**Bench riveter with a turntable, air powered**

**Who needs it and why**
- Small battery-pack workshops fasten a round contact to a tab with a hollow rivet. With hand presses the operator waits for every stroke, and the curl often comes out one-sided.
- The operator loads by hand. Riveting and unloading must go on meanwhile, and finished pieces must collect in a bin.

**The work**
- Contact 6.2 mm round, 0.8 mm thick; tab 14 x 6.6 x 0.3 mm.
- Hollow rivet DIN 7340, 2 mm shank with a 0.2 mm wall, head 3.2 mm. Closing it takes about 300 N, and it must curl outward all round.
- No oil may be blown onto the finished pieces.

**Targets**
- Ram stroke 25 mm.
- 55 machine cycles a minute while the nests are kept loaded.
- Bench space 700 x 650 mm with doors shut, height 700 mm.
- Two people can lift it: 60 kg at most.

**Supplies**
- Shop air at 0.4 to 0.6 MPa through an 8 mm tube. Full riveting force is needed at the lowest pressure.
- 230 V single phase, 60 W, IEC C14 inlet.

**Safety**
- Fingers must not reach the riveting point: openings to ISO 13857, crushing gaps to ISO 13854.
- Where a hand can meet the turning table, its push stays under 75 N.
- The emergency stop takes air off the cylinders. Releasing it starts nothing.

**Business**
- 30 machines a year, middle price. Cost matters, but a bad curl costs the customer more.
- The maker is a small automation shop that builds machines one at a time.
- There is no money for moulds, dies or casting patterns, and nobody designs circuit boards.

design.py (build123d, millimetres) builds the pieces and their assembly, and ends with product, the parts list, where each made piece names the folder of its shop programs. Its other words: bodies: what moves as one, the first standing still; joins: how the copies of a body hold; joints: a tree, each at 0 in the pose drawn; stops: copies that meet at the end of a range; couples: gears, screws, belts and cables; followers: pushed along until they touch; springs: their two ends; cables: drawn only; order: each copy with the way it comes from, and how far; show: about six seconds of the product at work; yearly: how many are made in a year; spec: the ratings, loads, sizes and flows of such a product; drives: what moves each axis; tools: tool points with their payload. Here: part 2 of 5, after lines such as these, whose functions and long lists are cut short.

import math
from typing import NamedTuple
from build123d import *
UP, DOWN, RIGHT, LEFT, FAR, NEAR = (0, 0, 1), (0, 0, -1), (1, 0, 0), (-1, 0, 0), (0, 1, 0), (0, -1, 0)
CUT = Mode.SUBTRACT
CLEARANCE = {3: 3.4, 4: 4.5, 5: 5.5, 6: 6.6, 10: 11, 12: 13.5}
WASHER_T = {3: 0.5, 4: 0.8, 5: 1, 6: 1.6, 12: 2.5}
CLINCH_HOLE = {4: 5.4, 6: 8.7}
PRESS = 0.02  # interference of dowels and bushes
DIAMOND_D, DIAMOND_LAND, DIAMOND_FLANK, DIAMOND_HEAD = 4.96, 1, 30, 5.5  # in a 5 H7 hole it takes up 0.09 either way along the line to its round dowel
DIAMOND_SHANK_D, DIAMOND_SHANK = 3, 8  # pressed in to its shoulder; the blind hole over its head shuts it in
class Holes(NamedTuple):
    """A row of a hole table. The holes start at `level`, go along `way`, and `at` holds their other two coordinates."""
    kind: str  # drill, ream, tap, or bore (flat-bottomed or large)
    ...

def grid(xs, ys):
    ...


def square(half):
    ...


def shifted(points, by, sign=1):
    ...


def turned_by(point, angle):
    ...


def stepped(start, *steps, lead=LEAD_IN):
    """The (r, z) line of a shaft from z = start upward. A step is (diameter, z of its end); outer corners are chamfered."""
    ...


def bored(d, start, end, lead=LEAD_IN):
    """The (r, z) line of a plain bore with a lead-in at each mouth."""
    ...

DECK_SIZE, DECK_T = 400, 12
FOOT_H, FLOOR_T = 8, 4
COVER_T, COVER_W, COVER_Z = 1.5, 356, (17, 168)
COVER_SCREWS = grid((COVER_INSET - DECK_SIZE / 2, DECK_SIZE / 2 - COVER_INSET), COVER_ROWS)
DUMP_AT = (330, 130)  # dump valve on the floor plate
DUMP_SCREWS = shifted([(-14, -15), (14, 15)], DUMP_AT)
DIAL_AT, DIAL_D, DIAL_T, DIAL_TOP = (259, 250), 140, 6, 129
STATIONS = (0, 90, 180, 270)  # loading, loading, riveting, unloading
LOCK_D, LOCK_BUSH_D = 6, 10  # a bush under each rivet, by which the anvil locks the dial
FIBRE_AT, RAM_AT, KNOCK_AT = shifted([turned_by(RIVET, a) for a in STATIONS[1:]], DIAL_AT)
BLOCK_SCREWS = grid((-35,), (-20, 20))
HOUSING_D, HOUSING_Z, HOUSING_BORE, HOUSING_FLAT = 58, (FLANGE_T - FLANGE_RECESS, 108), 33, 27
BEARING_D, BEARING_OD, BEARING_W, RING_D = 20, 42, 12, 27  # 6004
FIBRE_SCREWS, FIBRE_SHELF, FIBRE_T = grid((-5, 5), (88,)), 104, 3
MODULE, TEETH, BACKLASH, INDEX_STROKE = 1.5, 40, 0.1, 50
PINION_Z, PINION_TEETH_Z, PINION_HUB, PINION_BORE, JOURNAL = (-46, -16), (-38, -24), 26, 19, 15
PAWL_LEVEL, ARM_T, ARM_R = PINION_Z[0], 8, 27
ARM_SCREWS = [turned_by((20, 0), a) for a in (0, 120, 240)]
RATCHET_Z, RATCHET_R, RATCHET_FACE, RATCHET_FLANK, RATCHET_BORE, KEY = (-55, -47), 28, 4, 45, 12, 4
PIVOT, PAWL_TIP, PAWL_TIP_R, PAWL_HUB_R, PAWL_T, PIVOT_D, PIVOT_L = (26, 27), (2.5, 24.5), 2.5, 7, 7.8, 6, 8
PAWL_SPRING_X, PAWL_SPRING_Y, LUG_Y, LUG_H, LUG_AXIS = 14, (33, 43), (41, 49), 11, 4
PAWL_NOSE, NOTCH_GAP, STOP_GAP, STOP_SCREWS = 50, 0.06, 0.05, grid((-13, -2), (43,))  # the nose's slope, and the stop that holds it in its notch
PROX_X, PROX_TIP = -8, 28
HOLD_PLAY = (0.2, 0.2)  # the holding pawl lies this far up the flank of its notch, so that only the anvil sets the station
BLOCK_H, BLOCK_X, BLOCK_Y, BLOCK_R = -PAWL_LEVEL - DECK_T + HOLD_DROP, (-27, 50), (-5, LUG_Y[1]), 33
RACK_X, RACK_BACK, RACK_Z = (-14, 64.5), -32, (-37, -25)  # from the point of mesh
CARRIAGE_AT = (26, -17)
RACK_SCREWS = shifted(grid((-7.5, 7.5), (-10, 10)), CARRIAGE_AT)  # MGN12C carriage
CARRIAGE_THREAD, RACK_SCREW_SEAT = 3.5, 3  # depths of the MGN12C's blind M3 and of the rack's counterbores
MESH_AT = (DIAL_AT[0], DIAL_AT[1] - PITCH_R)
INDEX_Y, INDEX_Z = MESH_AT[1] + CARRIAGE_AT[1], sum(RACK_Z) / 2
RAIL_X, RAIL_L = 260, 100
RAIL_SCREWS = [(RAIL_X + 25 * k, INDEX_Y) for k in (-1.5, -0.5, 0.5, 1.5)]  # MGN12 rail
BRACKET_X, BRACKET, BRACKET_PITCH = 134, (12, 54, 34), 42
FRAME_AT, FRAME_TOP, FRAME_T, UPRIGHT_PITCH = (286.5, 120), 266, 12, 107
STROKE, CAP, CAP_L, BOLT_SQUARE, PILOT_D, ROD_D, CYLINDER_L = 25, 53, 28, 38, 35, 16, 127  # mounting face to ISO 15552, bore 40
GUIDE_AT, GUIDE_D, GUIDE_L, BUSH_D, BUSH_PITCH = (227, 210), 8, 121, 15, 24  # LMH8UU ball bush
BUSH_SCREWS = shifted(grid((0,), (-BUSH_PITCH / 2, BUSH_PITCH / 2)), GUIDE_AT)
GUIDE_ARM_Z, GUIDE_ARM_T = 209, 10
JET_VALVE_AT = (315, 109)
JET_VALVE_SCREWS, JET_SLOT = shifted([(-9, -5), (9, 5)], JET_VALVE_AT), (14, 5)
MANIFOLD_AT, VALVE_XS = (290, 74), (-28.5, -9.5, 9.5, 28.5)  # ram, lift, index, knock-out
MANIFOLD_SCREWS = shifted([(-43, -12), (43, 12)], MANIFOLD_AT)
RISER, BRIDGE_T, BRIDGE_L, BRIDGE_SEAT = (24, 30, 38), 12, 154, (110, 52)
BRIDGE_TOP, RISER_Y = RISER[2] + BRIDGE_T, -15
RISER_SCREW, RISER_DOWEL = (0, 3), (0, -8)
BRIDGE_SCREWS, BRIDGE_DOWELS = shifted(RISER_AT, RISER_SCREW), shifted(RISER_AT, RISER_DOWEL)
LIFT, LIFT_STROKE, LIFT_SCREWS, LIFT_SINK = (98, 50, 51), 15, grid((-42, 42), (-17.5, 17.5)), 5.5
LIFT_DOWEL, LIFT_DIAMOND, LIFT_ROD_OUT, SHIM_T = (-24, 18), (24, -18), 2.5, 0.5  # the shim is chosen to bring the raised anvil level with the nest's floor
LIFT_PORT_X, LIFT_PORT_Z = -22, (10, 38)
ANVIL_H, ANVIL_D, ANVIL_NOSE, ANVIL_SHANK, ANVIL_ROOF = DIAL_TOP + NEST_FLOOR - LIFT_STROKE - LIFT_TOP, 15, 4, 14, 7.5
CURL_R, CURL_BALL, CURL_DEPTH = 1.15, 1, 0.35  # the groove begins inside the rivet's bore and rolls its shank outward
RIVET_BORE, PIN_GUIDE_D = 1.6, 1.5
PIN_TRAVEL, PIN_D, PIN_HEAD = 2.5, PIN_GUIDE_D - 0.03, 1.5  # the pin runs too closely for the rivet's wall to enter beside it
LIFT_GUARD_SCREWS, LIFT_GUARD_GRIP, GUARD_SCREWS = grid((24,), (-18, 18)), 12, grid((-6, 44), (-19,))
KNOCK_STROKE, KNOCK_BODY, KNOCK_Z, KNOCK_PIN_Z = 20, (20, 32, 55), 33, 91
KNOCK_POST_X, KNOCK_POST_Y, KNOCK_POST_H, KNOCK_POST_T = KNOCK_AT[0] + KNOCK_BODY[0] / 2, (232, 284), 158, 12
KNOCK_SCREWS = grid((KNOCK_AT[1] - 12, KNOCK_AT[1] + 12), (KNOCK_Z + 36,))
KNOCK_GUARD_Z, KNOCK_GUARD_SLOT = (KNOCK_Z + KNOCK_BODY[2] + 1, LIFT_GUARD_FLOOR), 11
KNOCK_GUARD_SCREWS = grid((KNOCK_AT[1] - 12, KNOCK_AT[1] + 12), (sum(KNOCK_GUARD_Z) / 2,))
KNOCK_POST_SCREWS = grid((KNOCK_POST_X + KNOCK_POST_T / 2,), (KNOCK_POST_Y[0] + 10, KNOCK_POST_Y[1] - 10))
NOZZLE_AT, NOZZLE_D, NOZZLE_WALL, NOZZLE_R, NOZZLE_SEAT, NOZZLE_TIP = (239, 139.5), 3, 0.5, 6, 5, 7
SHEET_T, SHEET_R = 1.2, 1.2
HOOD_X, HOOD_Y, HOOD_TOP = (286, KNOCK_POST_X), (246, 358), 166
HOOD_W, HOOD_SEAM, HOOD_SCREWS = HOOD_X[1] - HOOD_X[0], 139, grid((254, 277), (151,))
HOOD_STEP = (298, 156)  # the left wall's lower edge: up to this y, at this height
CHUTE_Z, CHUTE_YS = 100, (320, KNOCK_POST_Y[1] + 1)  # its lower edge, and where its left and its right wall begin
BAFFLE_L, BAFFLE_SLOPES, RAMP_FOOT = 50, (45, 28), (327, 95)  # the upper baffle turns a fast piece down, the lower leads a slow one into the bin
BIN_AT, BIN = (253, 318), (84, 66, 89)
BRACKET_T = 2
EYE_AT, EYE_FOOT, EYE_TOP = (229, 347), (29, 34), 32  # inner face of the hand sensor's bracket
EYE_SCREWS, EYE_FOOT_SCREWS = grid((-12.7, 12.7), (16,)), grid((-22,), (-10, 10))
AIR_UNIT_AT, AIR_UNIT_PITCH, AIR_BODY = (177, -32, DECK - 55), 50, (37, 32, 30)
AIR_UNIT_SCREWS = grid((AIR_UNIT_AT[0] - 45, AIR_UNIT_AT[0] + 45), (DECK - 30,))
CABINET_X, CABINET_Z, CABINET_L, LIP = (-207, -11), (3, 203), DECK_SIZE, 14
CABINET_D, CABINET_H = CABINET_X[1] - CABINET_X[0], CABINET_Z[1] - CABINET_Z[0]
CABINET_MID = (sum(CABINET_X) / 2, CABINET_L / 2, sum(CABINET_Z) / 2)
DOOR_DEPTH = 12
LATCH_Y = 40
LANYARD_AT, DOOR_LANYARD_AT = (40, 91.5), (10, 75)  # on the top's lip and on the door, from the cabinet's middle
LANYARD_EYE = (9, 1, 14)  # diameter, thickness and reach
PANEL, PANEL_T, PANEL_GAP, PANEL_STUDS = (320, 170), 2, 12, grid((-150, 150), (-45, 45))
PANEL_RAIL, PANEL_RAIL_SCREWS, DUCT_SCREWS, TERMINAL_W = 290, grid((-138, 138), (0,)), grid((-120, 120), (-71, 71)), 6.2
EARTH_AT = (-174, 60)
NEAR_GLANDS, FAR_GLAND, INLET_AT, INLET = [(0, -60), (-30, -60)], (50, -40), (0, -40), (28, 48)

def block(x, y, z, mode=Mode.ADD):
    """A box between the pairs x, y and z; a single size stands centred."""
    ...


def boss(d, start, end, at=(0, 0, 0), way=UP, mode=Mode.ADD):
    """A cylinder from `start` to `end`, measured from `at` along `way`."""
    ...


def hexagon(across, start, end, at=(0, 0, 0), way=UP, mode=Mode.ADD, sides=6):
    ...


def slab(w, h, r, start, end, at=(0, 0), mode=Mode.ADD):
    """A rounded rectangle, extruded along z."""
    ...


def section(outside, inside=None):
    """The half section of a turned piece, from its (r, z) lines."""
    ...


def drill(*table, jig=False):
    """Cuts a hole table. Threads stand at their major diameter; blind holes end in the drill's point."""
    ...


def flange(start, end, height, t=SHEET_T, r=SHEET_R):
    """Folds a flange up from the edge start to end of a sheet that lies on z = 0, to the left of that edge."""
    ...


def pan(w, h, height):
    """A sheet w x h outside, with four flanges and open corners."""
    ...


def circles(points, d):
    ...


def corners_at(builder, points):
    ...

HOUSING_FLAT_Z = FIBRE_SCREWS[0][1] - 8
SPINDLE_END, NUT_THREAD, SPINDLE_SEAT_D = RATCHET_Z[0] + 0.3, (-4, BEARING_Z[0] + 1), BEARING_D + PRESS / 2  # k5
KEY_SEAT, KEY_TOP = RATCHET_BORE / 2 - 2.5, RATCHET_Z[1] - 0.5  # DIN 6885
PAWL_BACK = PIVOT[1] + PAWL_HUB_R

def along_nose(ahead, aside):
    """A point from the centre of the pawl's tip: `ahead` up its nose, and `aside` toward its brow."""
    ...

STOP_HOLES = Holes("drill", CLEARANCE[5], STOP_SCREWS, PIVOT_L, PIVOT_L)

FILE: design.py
def pawl_stop_outline():
    low, high = (along_nose(ahead, PAWL_TIP_R + STOP_GAP) for ahead in (3.5, 8.5))
    left, far = STOP_SCREWS[0][0] - 6, BLOCK_X[1]
    with BuildSketch() as outline:
        Polygon(low, high, (high[0], far), (left, far), (left, far - 14), (low[0] - 8, low[1]), align=None)
        chamfer(corners_at(outline, [(high[0], far), (left, far)]), 2)
    return outline.sketch


def make_pawl_stop():
    """At the end of the stroke the drive pawl's brow comes against it and cannot rise, so the dial cannot run on. It is set with a feeler gauge."""
    with BuildPart() as pawl_stop:
        extrude(pawl_stop_outline(), PIVOT_L)
        drill(STOP_HOLES)
    return pawl_stop.part


ARM_LUG_X, BLOCK_LUG_X = (PAWL_SPRING_X - 7, PAWL_SPRING_X + 7), (PROX_X - 9, PAWL_SPRING_X + 7)
LUG_SPRING_HOLE = Holes("tap", 6, [(PAWL_SPRING_X, -LUG_AXIS)], LUG_Y[1], LUG_Y[1] - LUG_Y[0], NEAR)
ARM_HOLES = [
    Holes("bore", PINION_HUB, [(0, 0)], 0, ARM_T, UP, sink=PINION_HUB + 0.6),
    Holes("drill", CLEARANCE[4], ARM_SCREWS, 0, ARM_T, UP),
    Holes("bore", 8, ARM_SCREWS, 0, 4.5, UP, blind=True),
    Holes("tap", 5, [PIVOT], 0, ARM_T, UP),
]


def lug_outline(span):
    with BuildSketch() as outline:
        with Locations((span[0], LUG_Y[0])):
            Rectangle(span[1] - span[0], LUG_Y[1] - LUG_Y[0], align=Align.MIN)
    return outline.sketch


def pawl_arm_outline():
    left, right = ARM_LUG_X[0], PIVOT[0] + 8
    with BuildSketch() as outline:
        Circle(ARM_R)
        Polygon((left, 0), (ARM_R, 0), (right, PIVOT[1] - 4), (right, PAWL_BACK), (ARM_LUG_X[1], LUG_Y[1]), (left, LUG_Y[1]), align=None)
        fillet(corners_at(outline, [(left, ARM_R), (ARM_R, 0)]), 7)
    return outline.sketch


def make_pawl_arm():
    with BuildPart() as arm:
        extrude(pawl_arm_outline(), ARM_T)
        extrude(lug_outline(ARM_LUG_X), -LUG_H)
        drill(*ARM_HOLES, LUG_SPRING_HOLE)
    return arm.part


def on_block(points):
    return shifted([turned_by(p, -STATIONS[1]) for p in points], HOLD_PLAY, -1)


BLOCK_HOLES = [
    Holes("tap", 5, [PIVOT, *on_block(STOP_SCREWS)], 0, 10, UP, blind=True),
    Holes("tap", 6, on_block(BLOCK_SCREWS), BLOCK_H, 14, blind=True),
]
PROX_AXIS = LUG_AXIS + 1
PROX_HOLE = Holes("tap", 8, [(PROX_X, -PROX_AXIS)], LUG_Y[1], LUG_Y[1] - LUG_Y[0], NEAR, pitch=1)


def pawl_block_outline():
    front = 27
    with BuildSketch() as outline:
        with Locations((BLOCK_X[0], BLOCK_Y[0])):
            Rectangle(BLOCK_X[1] - BLOCK_X[0], BLOCK_Y[1] - BLOCK_Y[0], align=Align.MIN)
            Rectangle(-BLOCK_X[0], front - BLOCK_Y[0], align=Align.MIN, mode=CUT)
        Circle(BLOCK_R, mode=CUT)
        chamfer(corners_at(outline, grid(BLOCK_X, BLOCK_Y[1:])), 3)
    return outline.sketch


def make_pawl_block():
    with BuildPart() as carrier:
        extrude(pawl_block_outline(), BLOCK_H)
        extrude(lug_outline(BLOCK_LUG_X), -LUG_H)
        drill(*BLOCK_HOLES, LUG_SPRING_HOLE, PROX_HOLE)
    return carrier.part


BRACKET_DROP = -INDEX_Z - DECK_T
BRACKET_BORE = Holes("bore", 22.2, [(0, 0)], BRACKET[0], BRACKET[0], sink=23.2)  # M22 nose of the index cylinder
BRACKET_HOLES = Holes("drill", CLEARANCE[4], grid((-BRACKET_PITCH / 2, BRACKET_PITCH / 2), (BRACKET[0] / 2,)), BRACKET_DROP, BRACKET[2], NEAR)


def cylinder_bracket_outline():
    with BuildSketch() as outline:
        with Locations((0, BRACKET_DROP - BRACKET[2] / 2)):
            Rectangle(*BRACKET[1:])
    return outline.sketch


def make_cylinder_bracket():
    with BuildPart() as bracket:
        extrude(cylinder_bracket_outline(), BRACKET[0])
        drill(BRACKET_BORE, BRACKET_HOLES)
    return bracket.part


# ================================================================ anvil lift
RISER_HOLES = [
    Holes("drill", CLEARANCE[6], [RISER_SCREW], RISER[2], RISER[2]),
    Holes("ream", 5 - PRESS, [RISER_DOWEL], RISER[2], RISER[2]),
]


def riser_outline():
    with BuildSketch() as outline:
        Rectangle(*RISER[:2])
        chamfer(outline.vertices(), 1.5)
    return outline.sketch


def make_riser():
    with BuildPart() as riser:
        extrude(riser_outline(), RISER[2])
        drill(*RISER_HOLES)
    return riser.part


BRIDGE_HOLES = [
    Holes("drill", CLEARANCE[6], BRIDGE_SCREWS, 0, BRIDGE_T, UP),
    Holes("tap", 5, LIFT_SCREWS, 0, BRIDGE_T, UP),
    Holes("ream", 5 - PRESS, [LIFT_DOWEL], 0, BRIDGE_T, UP),
    Holes("ream", DIAMOND_SHANK_D - PRESS, [LIFT_DIAMOND], 0, BRIDGE_T, UP),
    Holes("ream", 5, BRIDGE_DOWELS, 0, 8, UP, blind=True),
]


def bridge_outline():
    with BuildSketch() as outline:
        with Locations((0, RISER_Y)):
            Rectangle(BRIDGE_L, RISER[1])
        chamfer(outline.vertices(), 1.5)
        RectangleRounded(*BRIDGE_SEAT, 2)
        fillet(corners_at(outline, grid((-BRIDGE_SEAT[0] / 2, BRIDGE_SEAT[0] / 2), (RISER_Y + RISER[1] / 2,))), 6.5)
    return outline.sketch


def make_bridge():
    with BuildPart() as bridge:
        extrude(bridge_outline(), BRIDGE_T)
        drill(*BRIDGE_HOLES)
    return bridge.part


# The anvil is the dial's lock pin too. Its cone draws the dial in from 1 degree either way, and its body is
# home in the bush after 10.7 mm of lift; the centring pin meets the rivet only after 11.2 mm.
ANVIL_BODY_D, ANVIL_CONE, ANVIL_AF, ANVIL_COLLAR = LOCK_D - 0.08, (ANVIL_H - 2.8, ANVIL_H - 1.6), 13, 3
ANVIL_SHANK_D, ANVIL_PILOT, ANVIL_NECK_D, ANVIL_NECK = 8, 9, 6.2, (-4.5, -2.5)
ANVIL_LINE = [*stepped(-ANVIL_SHANK, (ANVIL_SHANK_D, ANVIL_NECK[0]), (ANVIL_NECK_D, ANVIL_NECK[1]), (ANVIL_PILOT - 0.03, 0), (ANVIL_D, ANVIL_COLLAR), (ANVIL_BODY_D, ANVIL_H), lead=0.3)[:-2],
              (ANVIL_BODY_D / 2, ANVIL_CONE[0]), (ANVIL_NOSE / 2, ANVIL_CONE[1]), (ANVIL_NOSE / 2, ANVIL_H - 0.1), (ANVIL_NOSE / 2 - 0.1, ANVIL_H)]
ANVIL_THREAD = Holes("tap", 4, [(0, 0)], -ANVIL_SHANK, 5, UP)
ANVIL_ROOM = Holes("bore", ANVIL_THREAD.drill_d(), [(0, 0)], -ANVIL_SHANK, ANVIL_SHANK + ANVIL_ROOF, UP, blind=True)
ANVIL_GUIDE = Holes("bore", PIN_GUIDE_D, [(0, 0)], ANVIL_H, ANVIL_H - ANVIL_ROOF)


def make_anvil():
    with BuildPart() as anvil:
        revolve(section(ANVIL_LINE), Axis.Z)
        for side in (-1, 1):
            block((side * ANVIL_AF / 2, side * ANVIL_D), ANVIL_D, (0, ANVIL_COLLAR), CUT)
        with Locations((0, 0, ANVIL_H - CURL_DEPTH + CURL_BALL / 2)):
            Torus(CURL_R, CURL_BALL / 2, mode=CUT)
        drill(ANVIL_THREAD, ANVIL_ROOM, ANVIL_GUIDE)
    return anvil.part


PIN_L = ANVIL_H - ANVIL_ROOF + PIN_TRAVEL
PIN_LINE = [*stepped(-PIN_HEAD, (3, 0), (PIN_D, PIN_L), lead=0.3)[:-2], (PIN_D / 2, PIN_L - 0.9), (PIN_D / 2 - 0.5, PIN_L)]


def make_centring_pin():
    with BuildPart() as pin:
        revolve(section(PIN_LINE), Axis.Z)
    return pin.part


# ================================================================ unloading station
KNOCK_POST_FACE_HOLES = [
    Holes("tap", 4, KNOCK_SCREWS + KNOCK_GUARD_SCREWS + HOOD_SCREWS, KNOCK_POST_T, KNOCK_POST_T),
    Holes("drill", NOZZLE_D + 0.05, [NOZZLE_AT], KNOCK_POST_T, KNOCK_POST_T),
    Holes("tap", 5, [NOZZLE_AT], KNOCK_POST_T, 4.5, blind=True),
]
KNOCK_POST_END_HOLES = Holes("tap", 6, [(y, KNOCK_POST_T / 2) for _, y in KNOCK_POST_SCREWS], 0, 16, FAR, blind=True)


def knock_post_outline(stock=0):
    with BuildSketch() as outline:
        with Locations((KNOCK_POST_Y[0], -stock)):
            Rectangle(KNOCK_POST_Y[1] - KNOCK_POST_Y[0], KNOCK_POST_H + stock, align=Align.MIN)
        chamfer(outline.vertices().group_by(Axis.Y)[-1], 2)
    return outline.sketch


def make_knockout_post():
    with BuildPart() as post:
        extrude(knock_post_outline(), KNOCK_POST_T)
        drill(*KNOCK_POST_FACE_HOLES)
        drill(KNOCK_POST_END_HOLES, jig=True)
    return post.part


KNOCK_PIN_COLLAR = DIAL_TOP - DIAL_T - 1 - KNOCK_STROKE - KNOCK_PIN_Z
KNOCK_PIN_LINE = stepped(0, (9, KNOCK_PIN_COLLAR), (ANVIL_NOSE - 0.5, DIAL_TOP - DIAL_T - 3 - KNOCK_PIN_Z), lead=0.3)
KNOCK_PIN_THREAD = Holes("tap", 5, [(0, 0)], 0, 7, UP, blind=True)


def make_knockout_pin():
    with BuildPart() as pin:
        revolve(section(KNOCK_PIN_LINE), Axis.Z)
        drill(KNOCK_PIN_THREAD)
    return pin.part


KNOCK_GUARD_H = KNOCK_GUARD_Z[1] - KNOCK_GUARD_Z[0]
KNOCK_GUARD_HOLES = Holes("drill", CLEARANCE[4], shifted(KNOCK_GUARD_SCREWS, (KNOCK_AT[1], KNOCK_GUARD_Z[0]), -1), -KNOCK_BODY[0] / 2, KNOCK_BODY[0], RIGHT)


def make_knockout_guard():
    """Its slot is open toward the post, so that it slides on round the pin."""
    with BuildPart() as guard:
        slab(*KNOCK_BODY[:2], 1, 0, KNOCK_GUARD_H)
        boss(KNOCK_GUARD_SLOT, 0, KNOCK_GUARD_H, mode=CUT)
        block((0, KNOCK_BODY[0]), KNOCK_GUARD_SLOT, (0, KNOCK_GUARD_H), CUT)
        drill(KNOCK_GUARD_HOLES)
    return guard.part


NOZZLE_REACH = KNOCK_POST_X - KNOCK_AT[0]


def make_nozzle():  # soft, so that it can be aimed by hand
    with BuildPart() as nozzle:
        with BuildLine() as path:
            FilletPolyline((NOZZLE_SEAT, 0), (-NOZZLE_REACH, 0), (-NOZZLE_REACH, NOZZLE_R + NOZZLE_TIP), radius=NOZZLE_R)
        with BuildSketch(Plane.YZ.offset(NOZZLE_SEAT)):
            Circle(NOZZLE_D / 2)
            Circle(NOZZLE_D / 2 - NOZZLE_WALL, mode=CUT)
        sweep(path=path.line)
    return nozzle.part


def make_hood():
    """Drawn lying on its roof: x from the right wall, y as in the machine, z down from the roof."""
    bend, deep = SHEET_T + SHEET_R, HOOD_TOP - HOOD_SEAM
    left, near, far = HOOD_W - bend, HOOD_Y[0], HOOD_Y[1] - bend
    with BuildPart() as hood:
        block((bend, left), (near, far), (0, SHEET_T))
        flange((left, near), (left, far), deep)
        flange((left, far), (bend, far), deep)
        flange((bend, far), (bend, near), deep)
        block((left, HOOD_W), (near, HOOD_STEP[0]), (HOOD_TOP - HOOD_STEP[1], deep), CUT)
        drill(Holes("drill", CLEARANCE[4], [(y, HOOD_TOP - z) for y, z in HOOD_SCREWS], 0, SHEET_T, RIGHT))
    return hood.part


def make_chute():
    """Welded under the hood, edge to edge. Drawn lying on its far wall: x from the left wall, y up from its lower edge."""
    bend, high = SHEET_T + SHEET_R, HOOD_SEAM - CHUTE_Z
    left, right = (HOOD_Y[1] - y for y in CHUTE_YS)
    with BuildPart() as chute:
        block((bend, HOOD_W - bend), (0, high), (0, SHEET_T))
        flange((bend, high), (bend, 0), left)
        flange((HOOD_W - bend, 0), (HOOD_W - bend, high), right)
        fillet([e for e in chute.edges().filter_by(Axis.X).group_by(Axis.Y)[0] if abs(e.center().Z - left) < 0.01], 5)
    return chute.part


def baffle_outline():
    with BuildSketch() as outline:
        Rectangle(HOOD_W - 2 * SHEET_T, BAFFLE_L, align=(Align.CENTER, Align.MIN))
        chamfer(outline.vertices(), 2)
    return outline.sketch


def make_baffle():
    with BuildPart() as baffle:
        extrude(baffle_outline(), SHEET_T)
    return baffle.part


def make_bin_wall():
    """Two of these angles, welded corner to corner, stand on the bin's floor."""
    with BuildPart() as wall:
        block((SHEET_T, BIN[0] - SHEET_T - SHEET_R), (0, BIN[2] - SHEET_T), (0, SHEET_T))
        flange((BIN[0] - SHEET_T - SHEET_R, 0), (BIN[0] - SHEET_T - SHEET_R, BIN[2] - SHEET_T), BIN[1])
    return wall.part


def bin_floor_outline():
    with BuildSketch() as outline:
        RectangleRounded(*BIN[:2], SHEET_T + SHEET_R)
    return outline.sketch


def make_bin_floor():
    with BuildPart() as floor:
        extrude(bin_floor_outline(), SHEET_T)
    return floor.part


# ================================================================ sensor brackets
def make_hand_sensor_bracket():
    bend, half = -BRACKET_T, EYE_FOOT[1] / 2
    with BuildPart() as bracket:
        block((-EYE_FOOT[0], bend), EYE_FOOT[1], (0, BRACKET_T))
        flange((bend, -half), (bend, half), EYE_TOP, BRACKET_T, BRACKET_T)
        fillet(bracket.edges().filter_by(Axis.Z).group_by(Axis.X)[0], 2)
        with BuildSketch():
            with Locations(*shifted(EYE_FOOT_SCREWS, (5, 0))):
                SlotOverall(15, CLEARANCE[3])
        extrude(amount=BRACKET_T, mode=CUT)
        drill(Holes("drill", CLEARANCE[3], EYE_SCREWS, 0, BRACKET_T, RIGHT))
    return bracket.part


FIBRE_FROM_FLAT = shifted([FIBRE_AT], (DIAL_AT[0] - HOUSING_FLAT, DIAL_AT[1]), -1)[0]


def make_fibre_bracket():
    """Drawn lying on its shelf: x from the housing's flat, z down from the shelf."""
    bend, sides, hole = 2 * FIBRE_T, (FIBRE_FROM_FLAT[1] - 7, 10), (-FIBRE_FROM_FLAT[0], FIBRE_FROM_FLAT[1])
    with BuildPart() as bracket:
        block((bend, hole[0] + 7), sides, (0, FIBRE_T))
        flange((bend, sides[1]), (bend, sides[0]), FIBRE_SHELF - HOUSING_FLAT_Z - 1, FIBRE_T, FIBRE_T)
        chamfer(bracket.edges().filter_by(Axis.Z).group_by(Axis.X)[-1].sort_by(Axis.Y)[-1], 15)
        drill(Holes("drill", 6.2, [hole], FIBRE_T, FIBRE_T))
        drill(Holes("drill", CLEARANCE[4], [(y, FIBRE_SHELF - z) for y, z in FIBRE_SCREWS], 0, FIBRE_T, RIGHT))
    return bracket.part


# ================================================================ cabinet
STANDOFF_D = 7.1
CABINET_SCREWS = shifted(COVER_SCREWS, (0, CABINET_MID[2]), -1)


def make_cabinet_shell():
    """Back wall on z = 0, with the floor and its lip."""
    with BuildPart() as shell:
        with BuildSketch(Plane.YZ):
            with Locations((CABINET_H / 2, CABINET_D / 2)):
                RectangleRounded(2 * CABINET_H, CABINET_D, SHEET_R + SHEET_T)
                RectangleRounded(2 * (CABINET_H - SHEET_T), CABINET_D - 2 * SHEET_T, SHEET_R, mode=CUT)
                Rectangle(CABINET_H, CABINET_D, align=(Align.MAX, Align.CENTER), mode=Mode.INTERSECT)
            with Locations((LIP, CABINET_D)):
                Rectangle(CABINET_H, LIP, mode=CUT)
        extrude(amount=CABINET_L / 2, both=True)
        for points, d in ((CABINET_SCREWS, CLEARANCE[5]), (PANEL_STUDS, STANDOFF_D), ([EARTH_AT], 4)):
            drill(Holes("drill", d, points, SHEET_T, SHEET_T))
    return shell.part


def make_cabinet_top():
    """Drawn upside down: x from the door's side, y from the middle. The short flange laps the back wall, and leaves a seam along it."""
    front, back, half = SHEET_T + SHEET_R, CABINET_D - 2 * SHEET_T - SHEET_R, CABINET_L / 2
    with BuildPart() as top:
        block((front, back), CABINET_L, (0, SHEET_T))
        flange((front, half), (front, -half), LIP)
        flange((back, LIP + 1 - half), (back, half - LIP - 1), LIP)
        drill(Holes("drill", 4, [(-LANYARD_AT[0], CABINET_H / 2 - LANYARD_AT[1])], 0, SHEET_T, RIGHT))
    return top.part


END_PAN = (CABINET_D - 2 * SHEET_T, CABINET_H - 2 * SHEET_T, LIP)
INLET_SCREWS = shifted(grid((-20, 20), (0,)), INLET_AT)


def make_cabinet_near_end():
    with BuildPart() as end:
        pan(*END_PAN)
        drill(Holes("drill", 16.2, [(-x, z) for x, z in NEAR_GLANDS], SHEET_T, SHEET_T))
    return end.part


def make_cabinet_far_end():
    with BuildPart() as end:
        pan(*END_PAN)
        slab(*INLET, 2, 0, SHEET_T, INLET_AT, CUT)  # IEC C14 inlet
        drill(Holes("drill", 12.2, [FAR_GLAND], SHEET_T, SHEET_T), Holes("drill", CLEARANCE[3], INLET_SCREWS, SHEET_T, SHEET_T))
    return end.part


DOOR_EARTH_AT = (160, 60)


def make_cabinet_door():
    with BuildPart() as door:
        pan(CABINET_L, CABINET_H, DOOR_DEPTH)
        for point, d in (((LATCH_Y - CABINET_L / 2, 0), 19.2), (DOOR_EARTH_AT, 4), (DOOR_LANYARD_AT, 4)):
            drill(Holes("drill", d, [point], SHEET_T, SHEET_T))
    return door.part


def panel_outline():
    with BuildSketch() as outline:
        RectangleRounded(*PANEL, 3)
        circles(PANEL_STUDS, CLEARANCE[4])
        circles(PANEL_RAIL_SCREWS + DUCT_SCREWS, CLINCH_HOLE[4])
    return outline.sketch


def make_mounting_panel():
    with BuildPart() as panel:
        extrude(panel_outline(), PANEL_T)
    return panel.part


CABINET_SPACER_LINE = stepped(0, (14, -CABINET_X[1]))
CABINET_SPACER_HOLE = Holes("drill", CLEARANCE[5], [(0, 0)], -CABINET_X[1], -CABINET_X[1])


def make_cabinet_spacer():
    with BuildPart() as spacer:
        revolve(section(CABINET_SPACER_LINE), Axis.Z)
        drill(CABINET_SPACER_HOLE)
    return spacer.part


# ================================================================ bought: standard parts
def make_cap_screw(d, length):
    head, key = {3: (5.5, 2.5), 4: (7, 3), 5: (8.5, 4), 6: (10, 5), 12: (18, 10)}[d]
    with BuildPart() as screw:
        revolve(section(stepped(-length, (d, 0), lead=min(0.12 * d, 0.6))[:2] + [(d / 2, 0), (head / 2, 0), (head / 2, 0.9 * d), (head / 2 - 0.09 * d, d)]), Axis.Z)
        hexagon(key, 0.45 * d, d, mode=CUT)
    return screw.part


def make_button_screw(d, length):
    head, high, key = 1.9 * d, 0.55 * d, {3: 2, 4: 2.5, 5: 3}[d]
    with BuildPart() as screw:
        with BuildSketch(Plane.XZ):
            with BuildLine():
                Polyline((0.2 * head, high), (0, high), (0, -length), (0.38 * d, -length), (d / 2, 0.12 * d - length), (d / 2, 0), (head / 2, 0), (head / 2, 0.15 * high))
                RadiusArc((head / 2, 0.15 * high), (0.2 * head, high), -0.6 * head)
            make_face()
        revolve(axis=Axis.Z)
        hexagon(key, 0.3 * high, high, mode=CUT)
    return screw.part


def make_sunk_screw(d, length):
    head = 2.24 * d
    with BuildPart() as screw:
        revolve(section([(0.4 * d, -length), (d / 2, 0.1 * d - length), (d / 2, (d - head) / 2), (head / 2, 0)]), Axis.Z)
        hexagon(0.65 * d, -0.44 * d, 0, mode=CUT)
    return screw.part


def cross_recess(width, top, at=(0, 0)):
    with BuildSketch(Plane(origin=(*at, top))) as cross:
        for angle in (0, 90):
            Rectangle(width, width / 4, rotation=angle)
    extrude(cross.sketch, -0.45 * width, mode=CUT)


NEST_SCREW_L, NEST_SCREW_HEAD = 12, 6.3


def make_nest_screw():
    """ISO 7046, M3."""
    with BuildPart() as screw:
        revolve(section([(1.2, -NEST_SCREW_L), (1.5, 0.3 - NEST_SCREW_L), (1.5, 1.5 - NEST_SCREW_HEAD / 2), (NEST_SCREW_HEAD / 2, 0)]), Axis.Z)
        cross_recess(3, 0)
    return screw.part


def make_set_screw(d, length):
    with BuildPart() as screw:
        revolve(section(stepped(-length, (d, 0), lead=min(0.12 * d, 0.6))[:2] + [(d / 2, 0)]), Axis.Z)
        hexagon(d / 2, -0.39 * min(d, length), 0, mode=CUT)
    return screw.part


def make_nut(d, across, high):
    with BuildPart() as nut:
        hexagon(across, 0, high)
        revolve(section(stepped(0, (across / math.cos(math.pi / 6) + 0.1, high), lead=0.078 * across), bored(d, 0, high, 0)), Axis.Z, mode=Mode.INTERSECT)
    return nut.part


def make_lock_nut():
    with BuildPart() as nut:
        add(make_nut(4, 7, 3.2))
        revolve(section([(3.3, 3.2), (3.3, 4.2), (2.8, 5)], bored(4, 3.2, 5, 0)), Axis.Z)
    return nut.part


def make_earth_washer():
    with BuildPart() as washer:
        with BuildSketch():
            Circle(4)
            Circle(2.15, mode=CUT)
            with PolarLocations(4, 10):
                Rectangle(2, 0.6, mode=CUT)
        extrude(amount=WASHER_T[4])
    return washer.part


def make_ring(bore, outside, length, lead=0):
    with BuildPart() as ring:
        revolve(section(stepped(0, (outside, length), lead=lead), bored(bore, 0, length, lead)), Axis.Z)
    return ring.part


def make_washer(d):
    return make_ring({3: 3.2, 4: 4.3, 5: 5.3, 6: 6.4, 12: 13}[d], {3: 7, 4: 9}.get(d, 2 * d), WASHER_T[d])


def make_pin(d, length):
    with BuildPart() as pin:
        revolve(section(stepped(0, (d, length), lead=d / 10)), Axis.Z)
    return pin.part


def make_diamond_pin():
    """The shank lies below z = 0. The head bears on two lands, and is relieved along x."""
    r, land = DIAMOND_D / 2, DIAMOND_LAND / 2
    tip = math.sqrt(r ** 2 - land ** 2) + land / math.tan(math.radians(DIAMOND_FLANK))
    waist = tip * math.tan(math.radians(DIAMOND_FLANK))
    with BuildPart() as pin:
        revolve(section(stepped(-DIAMOND_SHANK, (DIAMOND_SHANK_D, 0), (DIAMOND_D, DIAMOND_HEAD), lead=0.3)), Axis.Z)
        with BuildSketch():
            Circle(DIAMOND_D)
            Polygon((waist, 0), (0, tip), (-waist, 0), (0, -tip), align=None, mode=CUT)
        extrude(amount=DIAMOND_HEAD, mode=CUT)
    return pin.part


def make_clinch_nut(d, across, high):
    with BuildPart() as nut:
        revolve(section(stepped(-0.9, (CLINCH_HOLE[d], 0), (across, high), lead=0), bored(d, -0.9, high, 0)), Axis.Z)
    return nut.part


def make_stud(length):
    with BuildPart() as stud:
        revolve(section([(2, 0), (2, length - 0.5), (1.55, length)]), Axis.Z)
    return stud.part


def make_lanyard_eye():
    d, t, reach = LANYARD_EYE
    with BuildPart() as eye:
        boss(d, 0, t)
        block((0, reach / 2), 3, (0, t))
        boss(3, reach / 2 - 1, reach, (0, 0, 1.5), RIGHT)
        boss(4.3, 0, t, mode=CUT)
    return eye.part


def make_shoulder_screw():
    with BuildPart() as screw:
        revolve(section(stepped(-PIVOT_L - ARM_T + 0.5, (5, -PIVOT_L), (PIVOT_D - 0.04, 0), (10, 4.5), lead=0.3)), Axis.Z)
        hexagon(3, 2, 4.5, mode=CUT)
    return screw.part


LOCKNUT_H = 9


def make_locknut():
    with BuildPart() as nut:
        revolve(section([(16, 0), (16, LOCKNUT_H - 2), (RING_D / 2 - 0.5, LOCKNUT_H)], bored(BEARING_D, 0, LOCKNUT_H)), Axis.Z)
        with PolarLocations(16, 4):
            Box(4, 4, 2 * LOCKNUT_H, mode=CUT)
    return nut.part


def make_key():
    with BuildPart() as key:
        with BuildSketch(Plane.YZ):
            with Locations((0, -6)):
                SlotOverall(12, KEY, rotation=90)
        extrude(amount=KEY)
        split(bisect_by=Plane.XY.offset(SPINDLE_END - KEY_TOP))
    return key.part


def make_machine_foot():
    with BuildPart() as foot:
        revolve(section([(16, 0), (19, FOOT_H), (6, FOOT_H), (6, FOOT_H + 21), (5, FOOT_H + 22)]), Axis.Z)
    return foot.part


def make_stick_foot():
    with BuildPart() as foot:
        revolve(section([(8.4, -CABINET_Z[0]), (10, 0)]), Axis.Z)
    return foot.part


def make_grommet(hole, bore):
    with BuildPart() as grommet:
        revolve(section(stepped(-1.5, (hole + 4, 0), (hole, COVER_T), (hole + 4, COVER_T + 1.5), lead=0.3), bored(bore, -1.5, COVER_T + 1.5)), Axis.Z)
    return grommet.part


def make_liner(length, width):
    """Lines a hole or slot in the base plate from below."""
    with BuildPart() as liner:
        for more, start, end, mode in ((3, -1.5, 0, Mode.ADD), (0, 0, DECK_T - 0.5, Mode.ADD), (-2, -1.5, DECK_T, CUT)):
            with BuildSketch(Plane.XY.offset(start)):
                SlotOverall(length + more, width + more, rotation=90) if length > width else Circle((width + more) / 2)
            extrude(amount=end - start, mode=mode)
    return liner.part


def make_gland(d, cable):
    with BuildPart() as gland:
        revolve(section([(d / 2, -8), (d / 2, 0), (d / 2 - 0.2, 0), (d / 2 - 0.2, 5.5), (d / 2 + 2.5, 5.5), (d / 2 + 2.5, d + 4), (d / 2 - 0.2, d + 9.5)], bored(cable, -8, d + 9.5, 0)), Axis.Z)
        hexagon(d + 3, 0, 3.5)
        boss(cable, 0, 3.5, mode=CUT)
    return gland.part


def make_din_rail(length, pitch):
    """TS35 x 7.5 along x."""
    with BuildPart() as rail:
        block(length, 27, (0, 7.5))
        block(length, 35, (6.5, 7.5))
        block(length, 25, (1, 7.5), CUT)
        with BuildSketch():
            with GridLocations(pitch, 1, 2, 1):
                SlotOverall(9, CLEARANCE[4])
        extrude(amount=1, mode=CUT)
    return rail.part


# ================================================================ bought: main cylinder, from its mounting face
G14, G14_PITCH, G18, G18_PITCH = 13.16, 1.337, 9.73, 0.907  # G1/4 and G1/8
BORE, PISTON_L, BOSS_L, TIE_NUT_L = 40, 21, 17, 20
SEAL_D, SEAL_SEAT, SEAL_L = 28, 7, 6.5  # the rod seal lies below the boss's face, on which the bumper lands
BARREL_L = CYLINDER_L - 2 * CAP_L
ROD_SHOULDER = GUIDE_ARM_Z + GUIDE_ARM_T + 6 - FRAME_TOP
ROD_END, BUMPER_Z = GUIDE_ARM_Z - 12 - FRAME_TOP, CYLINDER_L + BOSS_L + STROKE
BUMPER_T, STROKE_NUT_L, STROKE_NUT_D = 6, 28, 33
ROD_TOP, PISTON_Z = BUMPER_Z + BUMPER_T + STROKE_NUT_L + 10, CYLINDER_L - CAP_L - PISTON_L
TIE_BOLTS = square(BOLT_SQUARE / 2)


def make_cylinder_cap(port_x, port_z):
    """Outer face on z = 0, the boss below it."""
    with BuildPart() as cap:
        slab(CAP, CAP, 4, 0, CAP_L)
        with BuildSketch():
            RectangleRounded(CAP - 5, CAP - 5, 2)
            circles(TIE_BOLTS, 14)
            Circle(PILOT_D / 2 + 1, mode=CUT)
        extrude(amount=2, mode=CUT)
        with Locations(*((side * (CAP / 2 + 78), 0, CAP_L - 11) for side in (-1, 1))):  # scoops in the side faces
            Cone(78, 80, 22, mode=CUT)
        revolve(section(stepped(-BOSS_L, (PILOT_D, 0))), Axis.Z)
        boss(ROD_D + 0.1, -BOSS_L, CAP_L, mode=CUT)
        boss(SEAL_D, -BOSS_L, SEAL_SEAT - BOSS_L, mode=CUT)
        boss(ROD_D + 3, SEAL_SEAT - BOSS_L, 2, mode=CUT)  # bush
        boss(ROD_D + 8, 6, CAP_L, mode=CUT)  # air chamber
        for x, y in TIE_BOLTS:
            boss(10.2, 0, TIE_NUT_L, (x, y, 0), mode=CUT)
            boss(6.2, 0, CAP_L, (x, y, 0), mode=CUT)
        boss(G14, CAP / 2 - 10, CAP / 2, (port_x, 0, port_z), NEAR, CUT)
        boss(7, 0, CAP / 2, (port_x, 0, port_z), NEAR, CUT)
    return cap.part


def make_barrel():
    with BuildPart() as barrel:
        with BuildSketch() as outline:
            Circle(BORE / 2 + 3)
            for angle in (45, 135):
                SlotCenterToCenter(BOLT_SQUARE * math.sqrt(2), 12, rotation=angle)
            fillet([v for v in outline.vertices() if abs(math.hypot(v.X, v.Y) - BORE / 2 - 3) < 0.01], 2)
            Circle(BORE / 2, mode=CUT)
            circles(TIE_BOLTS, 6.2)
        extrude(amount=BARREL_L)
    return barrel.part


TIE_THREADS = [Holes("tap", 6, [(0, 0)], 0.5, 13.5, UP), Holes("tap", 6, [(0, 0)], CYLINDER_L - 0.5, 13.5)]


def make_tie_bolt():
    """A tie rod with its two sleeve nuts."""
    with BuildPart() as bolt:
        revolve(section(stepped(0.5, (10, TIE_NUT_L), (6, CYLINDER_L - TIE_NUT_L), (10, CYLINDER_L - 0.5), lead=0.3)), Axis.Z)
        drill(*TIE_THREADS)
    return bolt.part


PISTON_GROOVES = (PISTON_Z + 2, PISTON_Z + PISTON_L - 5)


def make_piston_rod():
    low, high = PISTON_GROOVES
    with BuildPart() as rod:
        revolve(section(stepped(ROD_END, (12, ROD_SHOULDER), (ROD_D, PISTON_Z), (BORE - 0.4, low), (BORE - 6, low + 3), (BORE - 0.4, low + 5), (BORE - 8, high - 2),
                                (BORE - 0.4, high), (BORE - 6, high + 3), (BORE - 0.4, PISTON_Z + PISTON_L), (ROD_D, BUMPER_Z + BUMPER_T), (12, ROD_TOP), lead=0.3)), Axis.Z)
        for side in (-1, 1):
            block((side * 7, side * ROD_D), ROD_D, (ROD_SHOULDER, ROD_SHOULDER + 8), CUT)
    return rod.part


def make_rod_seal():
    with BuildPart() as seal:
        revolve(section([(SEAL_D / 2, 0), (SEAL_D / 2, SEAL_L), (11, SEAL_L), (11, SEAL_L - 2), (9.5, SEAL_L - 2), (9, SEAL_L)], bored(ROD_D - 1.6, 0, SEAL_L, 0.8)), Axis.Z)  # its lip is drawn free
    return seal.part


def make_stroke_nut():
    with BuildPart() as nut:
        hexagon(29, STROKE_NUT_L - 13, STROKE_NUT_L)
        boss(STROKE_NUT_D + 1, 0, STROKE_NUT_L - 13)
        revolve(section(stepped(0, (STROKE_NUT_D, STROKE_NUT_L), lead=1), bored(12, 0, STROKE_NUT_L)), Axis.Z, mode=Mode.INTERSECT)
    return nut.part


THROTTLE_AXIS, THROTTLE_OUT = 9, 26


def make_throttle_stem():
    with BuildPart() as stem:
        revolve(section(stepped(-8, (G14, 0), (17, 1.5), (12, 20.5), (4.5, 32), lead=0.3)), Axis.Z)
        hexagon(14, 16, 20.5)
        boss(6, -8, THROTTLE_AXIS + 3, mode=CUT)
        boss(5, -6, 6, (0, 0, THROTTLE_AXIS), RIGHT, CUT)
    return stem.part


def make_knurled(start, end, hole_end):
    """The throttle's lock nut or knob, on its needle."""
    with BuildPart() as knob:
        revolve(section(stepped(start, (11, end))), Axis.Z)
        with PolarLocations(5.7, 24):
            Cylinder(0.5, 2 * end, mode=CUT)
        boss(4.5, start, hole_end, mode=CUT)
    return knob.part

def make_throttle_body():
    with BuildPart() as body:
        boss(19, 1.5, 16)
        boss(10, 0, 13, (0, 0, THROTTLE_AXIS), RIGHT)
        boss(14, 12, THROTTLE_OUT, (0, 0, THROTTLE_AXIS), RIGHT)
        boss(12, 1.5, 16, mode=CUT)
        boss(5, 0, THROTTLE_OUT, (0, 0, THROTTLE_AXIS), RIGHT, CUT)
        boss(10, THROTTLE_OUT - 6, THROTTLE_OUT, (0, 0, THROTTLE_AXIS), RIGHT, CUT)
    return body.part


def make_collar():
    """Release collar of a push-in fitting for 8 mm tube."""
    with BuildPart() as collar:
        revolve(section(stepped(-6, (10, 1), (14.5, 3.5)), bored(8.1, -6, 3.5, 0.3)), Axis.Z)
    return collar.part


FITTING_L = 12


def make_fitting():
    with BuildPart() as fitting:
        boss(G14, -8, 0)
        hexagon(14, 0, FITTING_L)
        boss(7, -8, FITTING_L, mode=CUT)
        boss(10, FITTING_L - 6, FITTING_L, mode=CUT)
    return fitting.part


ELBOW_AXIS, ELBOW_OUT = 9, 17


def make_elbow(d, size):
    """A small elbow on a thread of diameter d, its outlet along x."""
    with BuildPart() as elbow:
        boss(d, -4, 0)
        hexagon(size, 0, 3)
        boss(size, 3, ELBOW_AXIS + size / 2 + 1)
        boss(size - 1, 0, ELBOW_OUT, (0, 0, ELBOW_AXIS), RIGHT)
        boss(2, -4, ELBOW_AXIS + 1, mode=CUT)
        boss(2, 0, ELBOW_OUT, (0, 0, ELBOW_AXIS), RIGHT, CUT)
    return elbow.part


def make_index_regulator():
    """An elbow with a pressure regulator, for the index cylinder's forward air."""
    with BuildPart() as regulator:
        add(make_elbow(G18, 12))
        boss(15, ELBOW_AXIS + 7, 36)
    return regulator.part


def make_cylinder_switch():
    """A reed switch in its clamp; the clamp lies round a lobe of the barrel, which points along x."""
    with BuildPart() as switch:
        boss(16, -8, 8)
        block((-8, 0), 16, 16, CUT)
        block((-3, 4), (6, 12), (-8, 14))
        block((-2, 4), (-10, -6), 16)
        boss(12, -8, 8, mode=CUT)
        for z in (-4, 4):
            boss(4, 10, 12, (1, 0, z), NEAR)
    return switch.part


def make_reed_switch():
    with BuildPart() as switch:
        block(4, 6, (0, 22))
    return switch.part


def make_band_switch():
    """A reed switch on a spring band, for the round barrel of the index cylinder."""
    with BuildPart() as switch:
        boss(23, 6, 16)
        block(23, (0, 12), (6, 16), CUT)
        block(6, (-14.8, -10), (0, 22))
        boss(21.6, 0, 22, mode=CUT)
    return switch.part


def make_ball_bush():
    with BuildPart() as bush:
        boss(32, 0, 5)
        block(21, 32, (0, 5), Mode.INTERSECT)
        revolve(section(stepped(-19, (BUSH_D, 0))), Axis.Z)
        boss(GUIDE_D + 0.02, -19, 5, mode=CUT)
        boss(12, 4, 5, mode=CUT)
        holes = shifted(BUSH_SCREWS, GUIDE_AT, -1)
        drill(Holes("drill", CLEARANCE[3], holes, 5, 5), Holes("bore", 6, holes, 5, 3, blind=True))
    return bush.part


# ================================================================ bought: lift, index and knock-out cylinders
LIFT_OVAL, LIFT_PISTON, LIFT_ROD_END = (82, 26), (9, 24), LIFT[2] + LIFT_ROD_OUT  # the oval keeps the rod from turning, and its magnet passes 7 mm from the switches
LIFT_BODY_HOLES = [Holes("tap", 5, LIFT_GUARD_SCREWS, LIFT[2], 10), Holes("tap", G18, grid((LIFT_PORT_X,), LIFT_PORT_Z), -LIFT[1] / 2, 5, FAR, pitch=G18_PITCH)]
LIFT_ANVIL_PILOT = Holes("bore", ANVIL_PILOT, [(0, 0)], LIFT_ROD_END, -ANVIL_NECK[1], blind=True, sink=ANVIL_PILOT + 0.6)
LIFT_ANVIL_HOLE = Holes("tap", ANVIL_SHANK_D, [(0, 0)], LIFT_ROD_END - LIFT_ANVIL_PILOT.depth, ANVIL_SHANK)


def make_lift_body():
    with BuildPart() as body:
        slab(*LIFT[:2], 1.5, 0, LIFT[2])
        for x, y in grid((-LIFT[0] / 2, LIFT[0] / 2), (-7.5, 7.5)):  # T-slots
            block((x - 3, x + 3), (y - 3, y + 3), (0, LIFT[2]), CUT)
            block(tuple(x - math.copysign(s, x) for s in (2, 4.5)), (y - 5, y + 5), (0, LIFT[2]), CUT)
        block(LIFT[0], LIFT[1], (12.7, 13), CUT)  # seam of the end cover
        block(LIFT[0] - 10, LIFT[1] - 1, (12.7, 13))
        with BuildSketch(Plane.XY.offset(LIFT_PISTON[0])):
            SlotOverall(*LIFT_OVAL)
        extrude(amount=LIFT_PISTON[1] + LIFT_STROKE - LIFT_PISTON[0], mode=CUT)
        boss(ROD_D + 0.05, LIFT_PISTON[0], LIFT[2], mode=CUT)
        drill(*LIFT_BODY_HOLES, Holes("ream", 5, [LIFT_DOWEL, LIFT_DIAMOND], 0, 6, UP), Holes("drill", CLEARANCE[5], LIFT_SCREWS, LIFT[2], LIFT[2]))
        drill(Holes("bore", 9, LIFT_SCREWS + grid((-22, 22), (0,)), LIFT[2], LIFT_SINK, blind=True))
    return body.part


def make_lift_slide():
    """Piston and rod: nothing else of the cylinder moves."""
    with BuildPart() as slide:
        with BuildSketch(Plane.XY.offset(LIFT_PISTON[0])):
            SlotOverall(*(size - 0.1 for size in LIFT_OVAL))
        extrude(amount=LIFT_PISTON[1] - LIFT_PISTON[0])
        boss(ROD_D, LIFT_PISTON[1], LIFT_ROD_END)
        for side in (-1, 1):
            block((side * 7, side * ROD_D), ROD_D, (LIFT[2], LIFT_ROD_END), CUT)
        drill(LIFT_ANVIL_PILOT, LIFT_ANVIL_HOLE)
    return slide.part


INDEX_NOSE, INDEX_L, INDEX_CAP, INDEX_PORTS = 20, 118, 22, (-11, -107)  # ISO 6432
JOINT_L = 29
JOINT_X = MESH_AT[0] + RACK_X[0] - JOINT_L
INDEX_ROD_END = JOINT_X + 12 - BRACKET_X
INDEX_PORT_HOLES = Holes("tap", G18, grid((0,), INDEX_PORTS), -13.5, 5, FAR, pitch=G18_PITCH)


def make_index_cylinder():
    with BuildPart() as cylinder:
        revolve(section(stepped(-INDEX_L, (29, INDEX_CAP - INDEX_L), (21.6, -INDEX_CAP), (29, 0), (22, INDEX_NOSE))), Axis.Z)
        block(29, (-15, -13.5), (-INDEX_L, 0), CUT)
        boss(20, -INDEX_CAP - 20 - INDEX_STROKE, -INDEX_CAP, mode=CUT)
        boss(8.1, -INDEX_CAP, INDEX_NOSE, mode=CUT)
        drill(INDEX_PORT_HOLES)
    return cylinder.part


def make_index_rod():
    with BuildPart() as rod:
        revolve(section(stepped(-INDEX_CAP - 20, (19.9, -INDEX_CAP), (8, INDEX_ROD_END))), Axis.Z)
    return rod.part


JOINT_HOLE = Holes("tap", 8, [(0, 0)], 0, 14, UP)


def make_floating_joint():
    with BuildPart() as joint:
        revolve(section(stepped(0, (13, 12), (18, JOINT_L - 4), (10, JOINT_L), (6, JOINT_L + 10))), Axis.Z)
        hexagon(12, 0, 8)
        drill(JOINT_HOLE)
    return joint.part


RAIL_HOLES = shifted(RAIL_SCREWS, (RAIL_X, INDEX_Y), -1)
CARRIAGE_HOLES = Holes("tap", 3, shifted(RACK_SCREWS, CARRIAGE_AT, -1), -13, CARRIAGE_THREAD, UP)


def make_rail():
    with BuildPart() as rail:
        block(RAIL_L, 12, (-8, 0))
        for side in (-1, 1):
            boss(2, -RAIL_L, RAIL_L, (0, 6 * side, -5.5), RIGHT, CUT)
        drill(Holes("drill", 3.5, RAIL_HOLES, -8, 8, UP), Holes("bore", 6, RAIL_HOLES, -8, 4.5, UP, blind=True))
    return rail.part


def make_carriage():
    with BuildPart() as carriage:
        block(35, 27, (-13, -3))
        block(35, 12.6, (-8.4, 0), CUT)
        for side in (-1, 1):
            boss(1.96, -17.5, 17.5, (0, 6 * side, -5.5), RIGHT)
        drill(CARRIAGE_HOLES)
    return carriage.part


KNOCK_PORTS = [(-5, 7), (5, KNOCK_BODY[2] - 7)]
KNOCK_PORT_HOLES = Holes("tap", 5, KNOCK_PORTS, -KNOCK_BODY[1] / 2, 5, FAR)


def make_knockout_cylinder():
    with BuildPart() as body:
        slab(*KNOCK_BODY[:2], 1, 0, KNOCK_BODY[2])
        boss(16, 10, 24 + KNOCK_STROKE, mode=CUT)
        boss(6.1, 10, KNOCK_BODY[2], mode=CUT)
        block(4, (KNOCK_BODY[1] / 2 - 1, KNOCK_BODY[1]), (0, KNOCK_BODY[2]), CUT)
        drill(Holes("drill", CLEARANCE[4], shifted(KNOCK_SCREWS, (KNOCK_AT[1], KNOCK_Z), -1), -KNOCK_BODY[0] / 2, KNOCK_BODY[0], RIGHT), KNOCK_PORT_HOLES)
    return body.part


def make_knockout_rod():
    with BuildPart() as rod:
        revolve(section(stepped(10, (15.9, 24), (6, KNOCK_PIN_Z - KNOCK_Z), (5, KNOCK_PIN_Z - KNOCK_Z + 6), lead=0.2)), Axis.Z)
    return rod.part


# ================================================================ bought: valves and air unit
MANIFOLD, VALVE_H, VALVE_PORTS, VALVE_OUT = (96, 58, 25), 27, (-8, 8), 41
WORK_PORT, HOME_PORT = 0, 1  # without current a valve feeds the port beside its coil: ram up, lift down, index back, knock-out down


def make_manifold():
    with BuildPart() as manifold:
        block(*MANIFOLD[:2], (-MANIFOLD[2], 0))
        axis, end = -MANIFOLD[2] / 2, MANIFOLD[0] / 2
        hexagon(14, end, end + 14, (0, 0, axis), RIGHT)
        boss(6, 8 - end, end + 14, (0, 0, axis), RIGHT, CUT)
        for y in (-20, 20):
            boss(6, -end, end - 8, (0, y, axis), RIGHT, CUT)
        for x, y in grid(VALVE_XS, (-20, 0, 20)):
            boss(4, -MANIFOLD[2], axis, (x, y, 0), mode=CUT)
        drill(Holes("drill", CLEARANCE[4], shifted(MANIFOLD_SCREWS, MANIFOLD_AT, -1), 0, MANIFOLD[2]))
    return manifold.part


def make_silencer():
    with BuildPart() as silencer:
        hexagon(13, 0, 4)
        revolve(section([(6, 4), (4, 20)]), Axis.Z)
    return silencer.part


def make_valve():
    with BuildPart() as valve:
        block(18, MANIFOLD[1], (-VALVE_H, 0))
        for y in VALVE_PORTS:
            hexagon(12, -VALVE_OUT, -VALVE_H, (0, y, 0))
            boss(4, -VALVE_OUT, -VALVE_H, (0, y, 0), mode=CUT)
    return valve.part


COIL = (18, 26, 44)


def make_coil():
    with BuildPart() as coil:
        slab(*COIL[:2], 2, 0, COIL[2] - 12)
        slab(15, 15, 2, COIL[2] - 12, COIL[2])
    return coil.part


DUMP, DUMP_OUT = (38, 44, 31), 36


def make_dump_valve():
    with BuildPart() as valve:
        slab(*DUMP[:2], 2, 0, DUMP[2])
        for way in (NEAR, FAR):
            hexagon(14, DUMP[1] / 2, DUMP_OUT, (0, 0, DUMP[2] / 2), way)
        boss(6, -DUMP_OUT, DUMP_OUT, (0, 0, DUMP[2] / 2), FAR, CUT)
        drill(Holes("drill", CLEARANCE[4], shifted(DUMP_SCREWS, DUMP_AT, -1), DUMP[2], DUMP[2]))
    return valve.part


JET_VALVE, JET_PORT_Z = (30, 22, 32), -18
JET_VALVE_HOLES = Holes("tap", 4, shifted(JET_VALVE_SCREWS, JET_VALVE_AT, -1), 0, 9)


def make_jet_valve():
    with BuildPart() as valve:
        slab(*JET_VALVE[:2], 2, -JET_VALVE[2], 0)
        for way in (LEFT, FAR):
            hexagon(9, 0, 26, (0, 0, JET_PORT_Z), way)
            boss(2.5, 0, 26, (0, 0, JET_PORT_Z), way, CUT)
        drill(JET_VALVE_HOLES)
    return valve.part


AIR_XS = (-AIR_UNIT_PITCH, 0, AIR_UNIT_PITCH)  # filter, regulator, lubricator
AIR_END, AIR_TOP, AIR_WALL = AIR_UNIT_PITCH + AIR_BODY[0] / 2, AIR_BODY[2] / 2, -COVER_T - AIR_UNIT_AT[1]
GAUGE_SEAT, DRY_OUT = 30, 26


def make_air_unit():
    with BuildPart() as unit:
        with BuildSketch() as plan:
            with Locations(*grid(AIR_XS, (0,))):
                Rectangle(*AIR_BODY[:2])
            chamfer(plan.vertices(), 2.5)
        extrude(amount=AIR_TOP, both=True)
        ears = shifted(AIR_UNIT_SCREWS, (AIR_UNIT_AT[0], AIR_UNIT_AT[2]), -1)
        for side, (x, z) in zip((-1, 1), ears):
            middle, half = side * AIR_UNIT_PITCH / 2, (AIR_UNIT_PITCH - AIR_BODY[0]) / 2
            block((middle - half + 0.5, middle + half - 0.5), (-AIR_BODY[1] / 2, AIR_WALL), 2 * AIR_TOP - 2)
            boss(22, middle - half, middle + half, way=RIGHT)
            block((middle - half, middle + half), (-10.5, -10), (AIR_TOP - 2, AIR_TOP), CUT)
            block((middle - side * (half - 0.5), x + side * 8), (AIR_WALL - 3, AIR_WALL), (-AIR_TOP + 1, z + 7))
        drill(Holes("drill", CLEARANCE[6], ears, AIR_WALL, 3, NEAR))
        block(25, (-GAUGE_SEAT, -AIR_BODY[1] / 2), 25)
        with BuildSketch(Plane.XY.offset(AIR_TOP)):
            Circle(15.5)
            with PolarLocations(18.5, 10):
                Circle(4, mode=CUT)
        extrude(amount=11)
        boss(26, AIR_TOP + 11, AIR_TOP + 12)
        boss(23, AIR_TOP, AIR_TOP + 3, (AIR_UNIT_PITCH, 0, 0))
        filler = (AIR_UNIT_PITCH + 11, -10)
        boss(8, AIR_TOP, AIR_TOP + 2, (*filler, 0))
        cross_recess(4, AIR_TOP + 2, filler)
        hexagon(10, AIR_TOP - 1, DRY_OUT, (AIR_UNIT_PITCH / 2, 0, 0), DOWN)  # dry air for the jet, ahead of the lubricator
        boss(2.5, 0, DRY_OUT, (AIR_UNIT_PITCH / 2, 0, 0), DOWN, CUT)
        boss(28, -AIR_TOP - 14, -AIR_TOP)
        boss(8, -AIR_END, AIR_END, way=RIGHT, mode=CUT)
        for way in (LEFT, RIGHT):
            boss(G14, AIR_END - 10, AIR_END, way=way, mode=CUT)
        boss(G18, GAUGE_SEAT - 8, GAUGE_SEAT, way=NEAR, mode=CUT)
        boss(2, 0, GAUGE_SEAT, way=NEAR, mode=CUT)
    return unit.part


def make_air_unit_panel():
    with BuildPart() as panel:
        slab(AIR_BODY[0] - 5, AIR_BODY[2] - 2, 2, 0, 3)
        chamfer(panel.edges().group_by(Axis.Z)[-1], 1)
    return panel.part


def make_bowl():
    with BuildPart() as bowl:
        revolve(section([(3, -68), (3, -60), (11, -58), (15, -50), (15, 0)], [(0, -68), (0, -57), (10, -56), (13, -49), (13, 0)]), Axis.Z)
    return bowl.part


def make_sight_dome():
    with BuildPart() as dome:
        revolve(section(stepped(0, (15, 19), lead=1)), Axis.Z)
        boss(11, 18.5, 19, mode=CUT)
    return dome.part


def make_gauge_stem():
    with BuildPart() as stem:
        boss(G18, -6, 0)
        hexagon(11, 0, 8, sides=4)
        boss(2, -6, 8, mode=CUT)
    return stem.part


def make_gauge():
    with BuildPart() as gauge:
        revolve(section(stepped(8, (41, 31), lead=1)), Axis.Z)
        boss(37, 29, 31, mode=CUT)
    return gauge.part


def make_air_plug():
    with BuildPart() as plug:
        revolve(section(stepped(0, (16, 20), (11, 28), (13, 32), (11, 40)), bored(6, 0, 40)), Axis.Z)
    return plug.part


# ================================================================ bought: sensors and controls
EYE = (11, 31, 20)
EYE_Z = EYE_TOP - EYE[2]


def make_hand_sensor():
    with BuildPart() as sensor:
        slab(*EYE[:2], 1, 0, EYE[2])
        block(8, 20, (EYE[2] - 1, EYE[2]), CUT)
        boss(5, EYE[1] / 2, EYE[1] / 2 + 3, (0, 0, 9), NEAR)
        drill(Holes("drill", 3.2, shifted(EYE_SCREWS, (0, EYE_Z), -1), -EYE[0] / 2, EYE[0], RIGHT))
    return sensor.part


def make_sensor_lens():
    with BuildPart() as lens:
        block(8, 20, (0, 1))
    return lens.part


def make_barrel_sensor(d, length):
    with BuildPart() as sensor:
        revolve(section(stepped(-length, (d - 2, 5 - length), (d, 0), lead=0.3)), Axis.Z)
    return sensor.part


def rail_foot(w):
    """The two hooks of a unit on a TS35 rail."""
    for side in (-1, 1):
        block(w, (side * 17.5, side * 21), (4, 7.5))
        block(w, (side * 16.9, side * 21), (4, 6.5))


def make_rail_unit(w, h, depth, nose, ways=0):
    """A unit on the rail, with a raised front `nose` high and a row of terminal screws on each shoulder."""
    with BuildPart() as unit:
        slab(w, h, 1, 7.5, depth - 8)
        slab(w, nose, 1, depth - 8, depth)
        rail_foot(w)
        if ways:
            with Locations((0, 0, depth - 8)):
                with GridLocations(w / ways, (h + nose) / 2, ways, 2):
                    Cylinder(2, 8, mode=CUT)
    return unit.part


AMP, AMP_COVER = (10, 72, 34), (56, 4)


def make_amplifier():
    with BuildPart() as amplifier:
        block(*AMP[:2], (7.5, AMP[2]))
        chamfer(amplifier.edges().filter_by(Axis.X).group_by(Axis.Z)[-1], 4)
        block(AMP[0], AMP_COVER[0], (AMP[2] - AMP_COVER[1], AMP[2]), CUT)
        rail_foot(AMP[0])
    return amplifier.part


def make_amplifier_cover():
    """The smoked lid over the display and keys."""
    with BuildPart() as cover:
        block(AMP[0], AMP_COVER[0] - 0.6, (AMP[2] - AMP_COVER[1], AMP[2] + 0.5))
        fillet(cover.edges().group_by(Axis.Z)[-1], 1.5)
    return cover.part
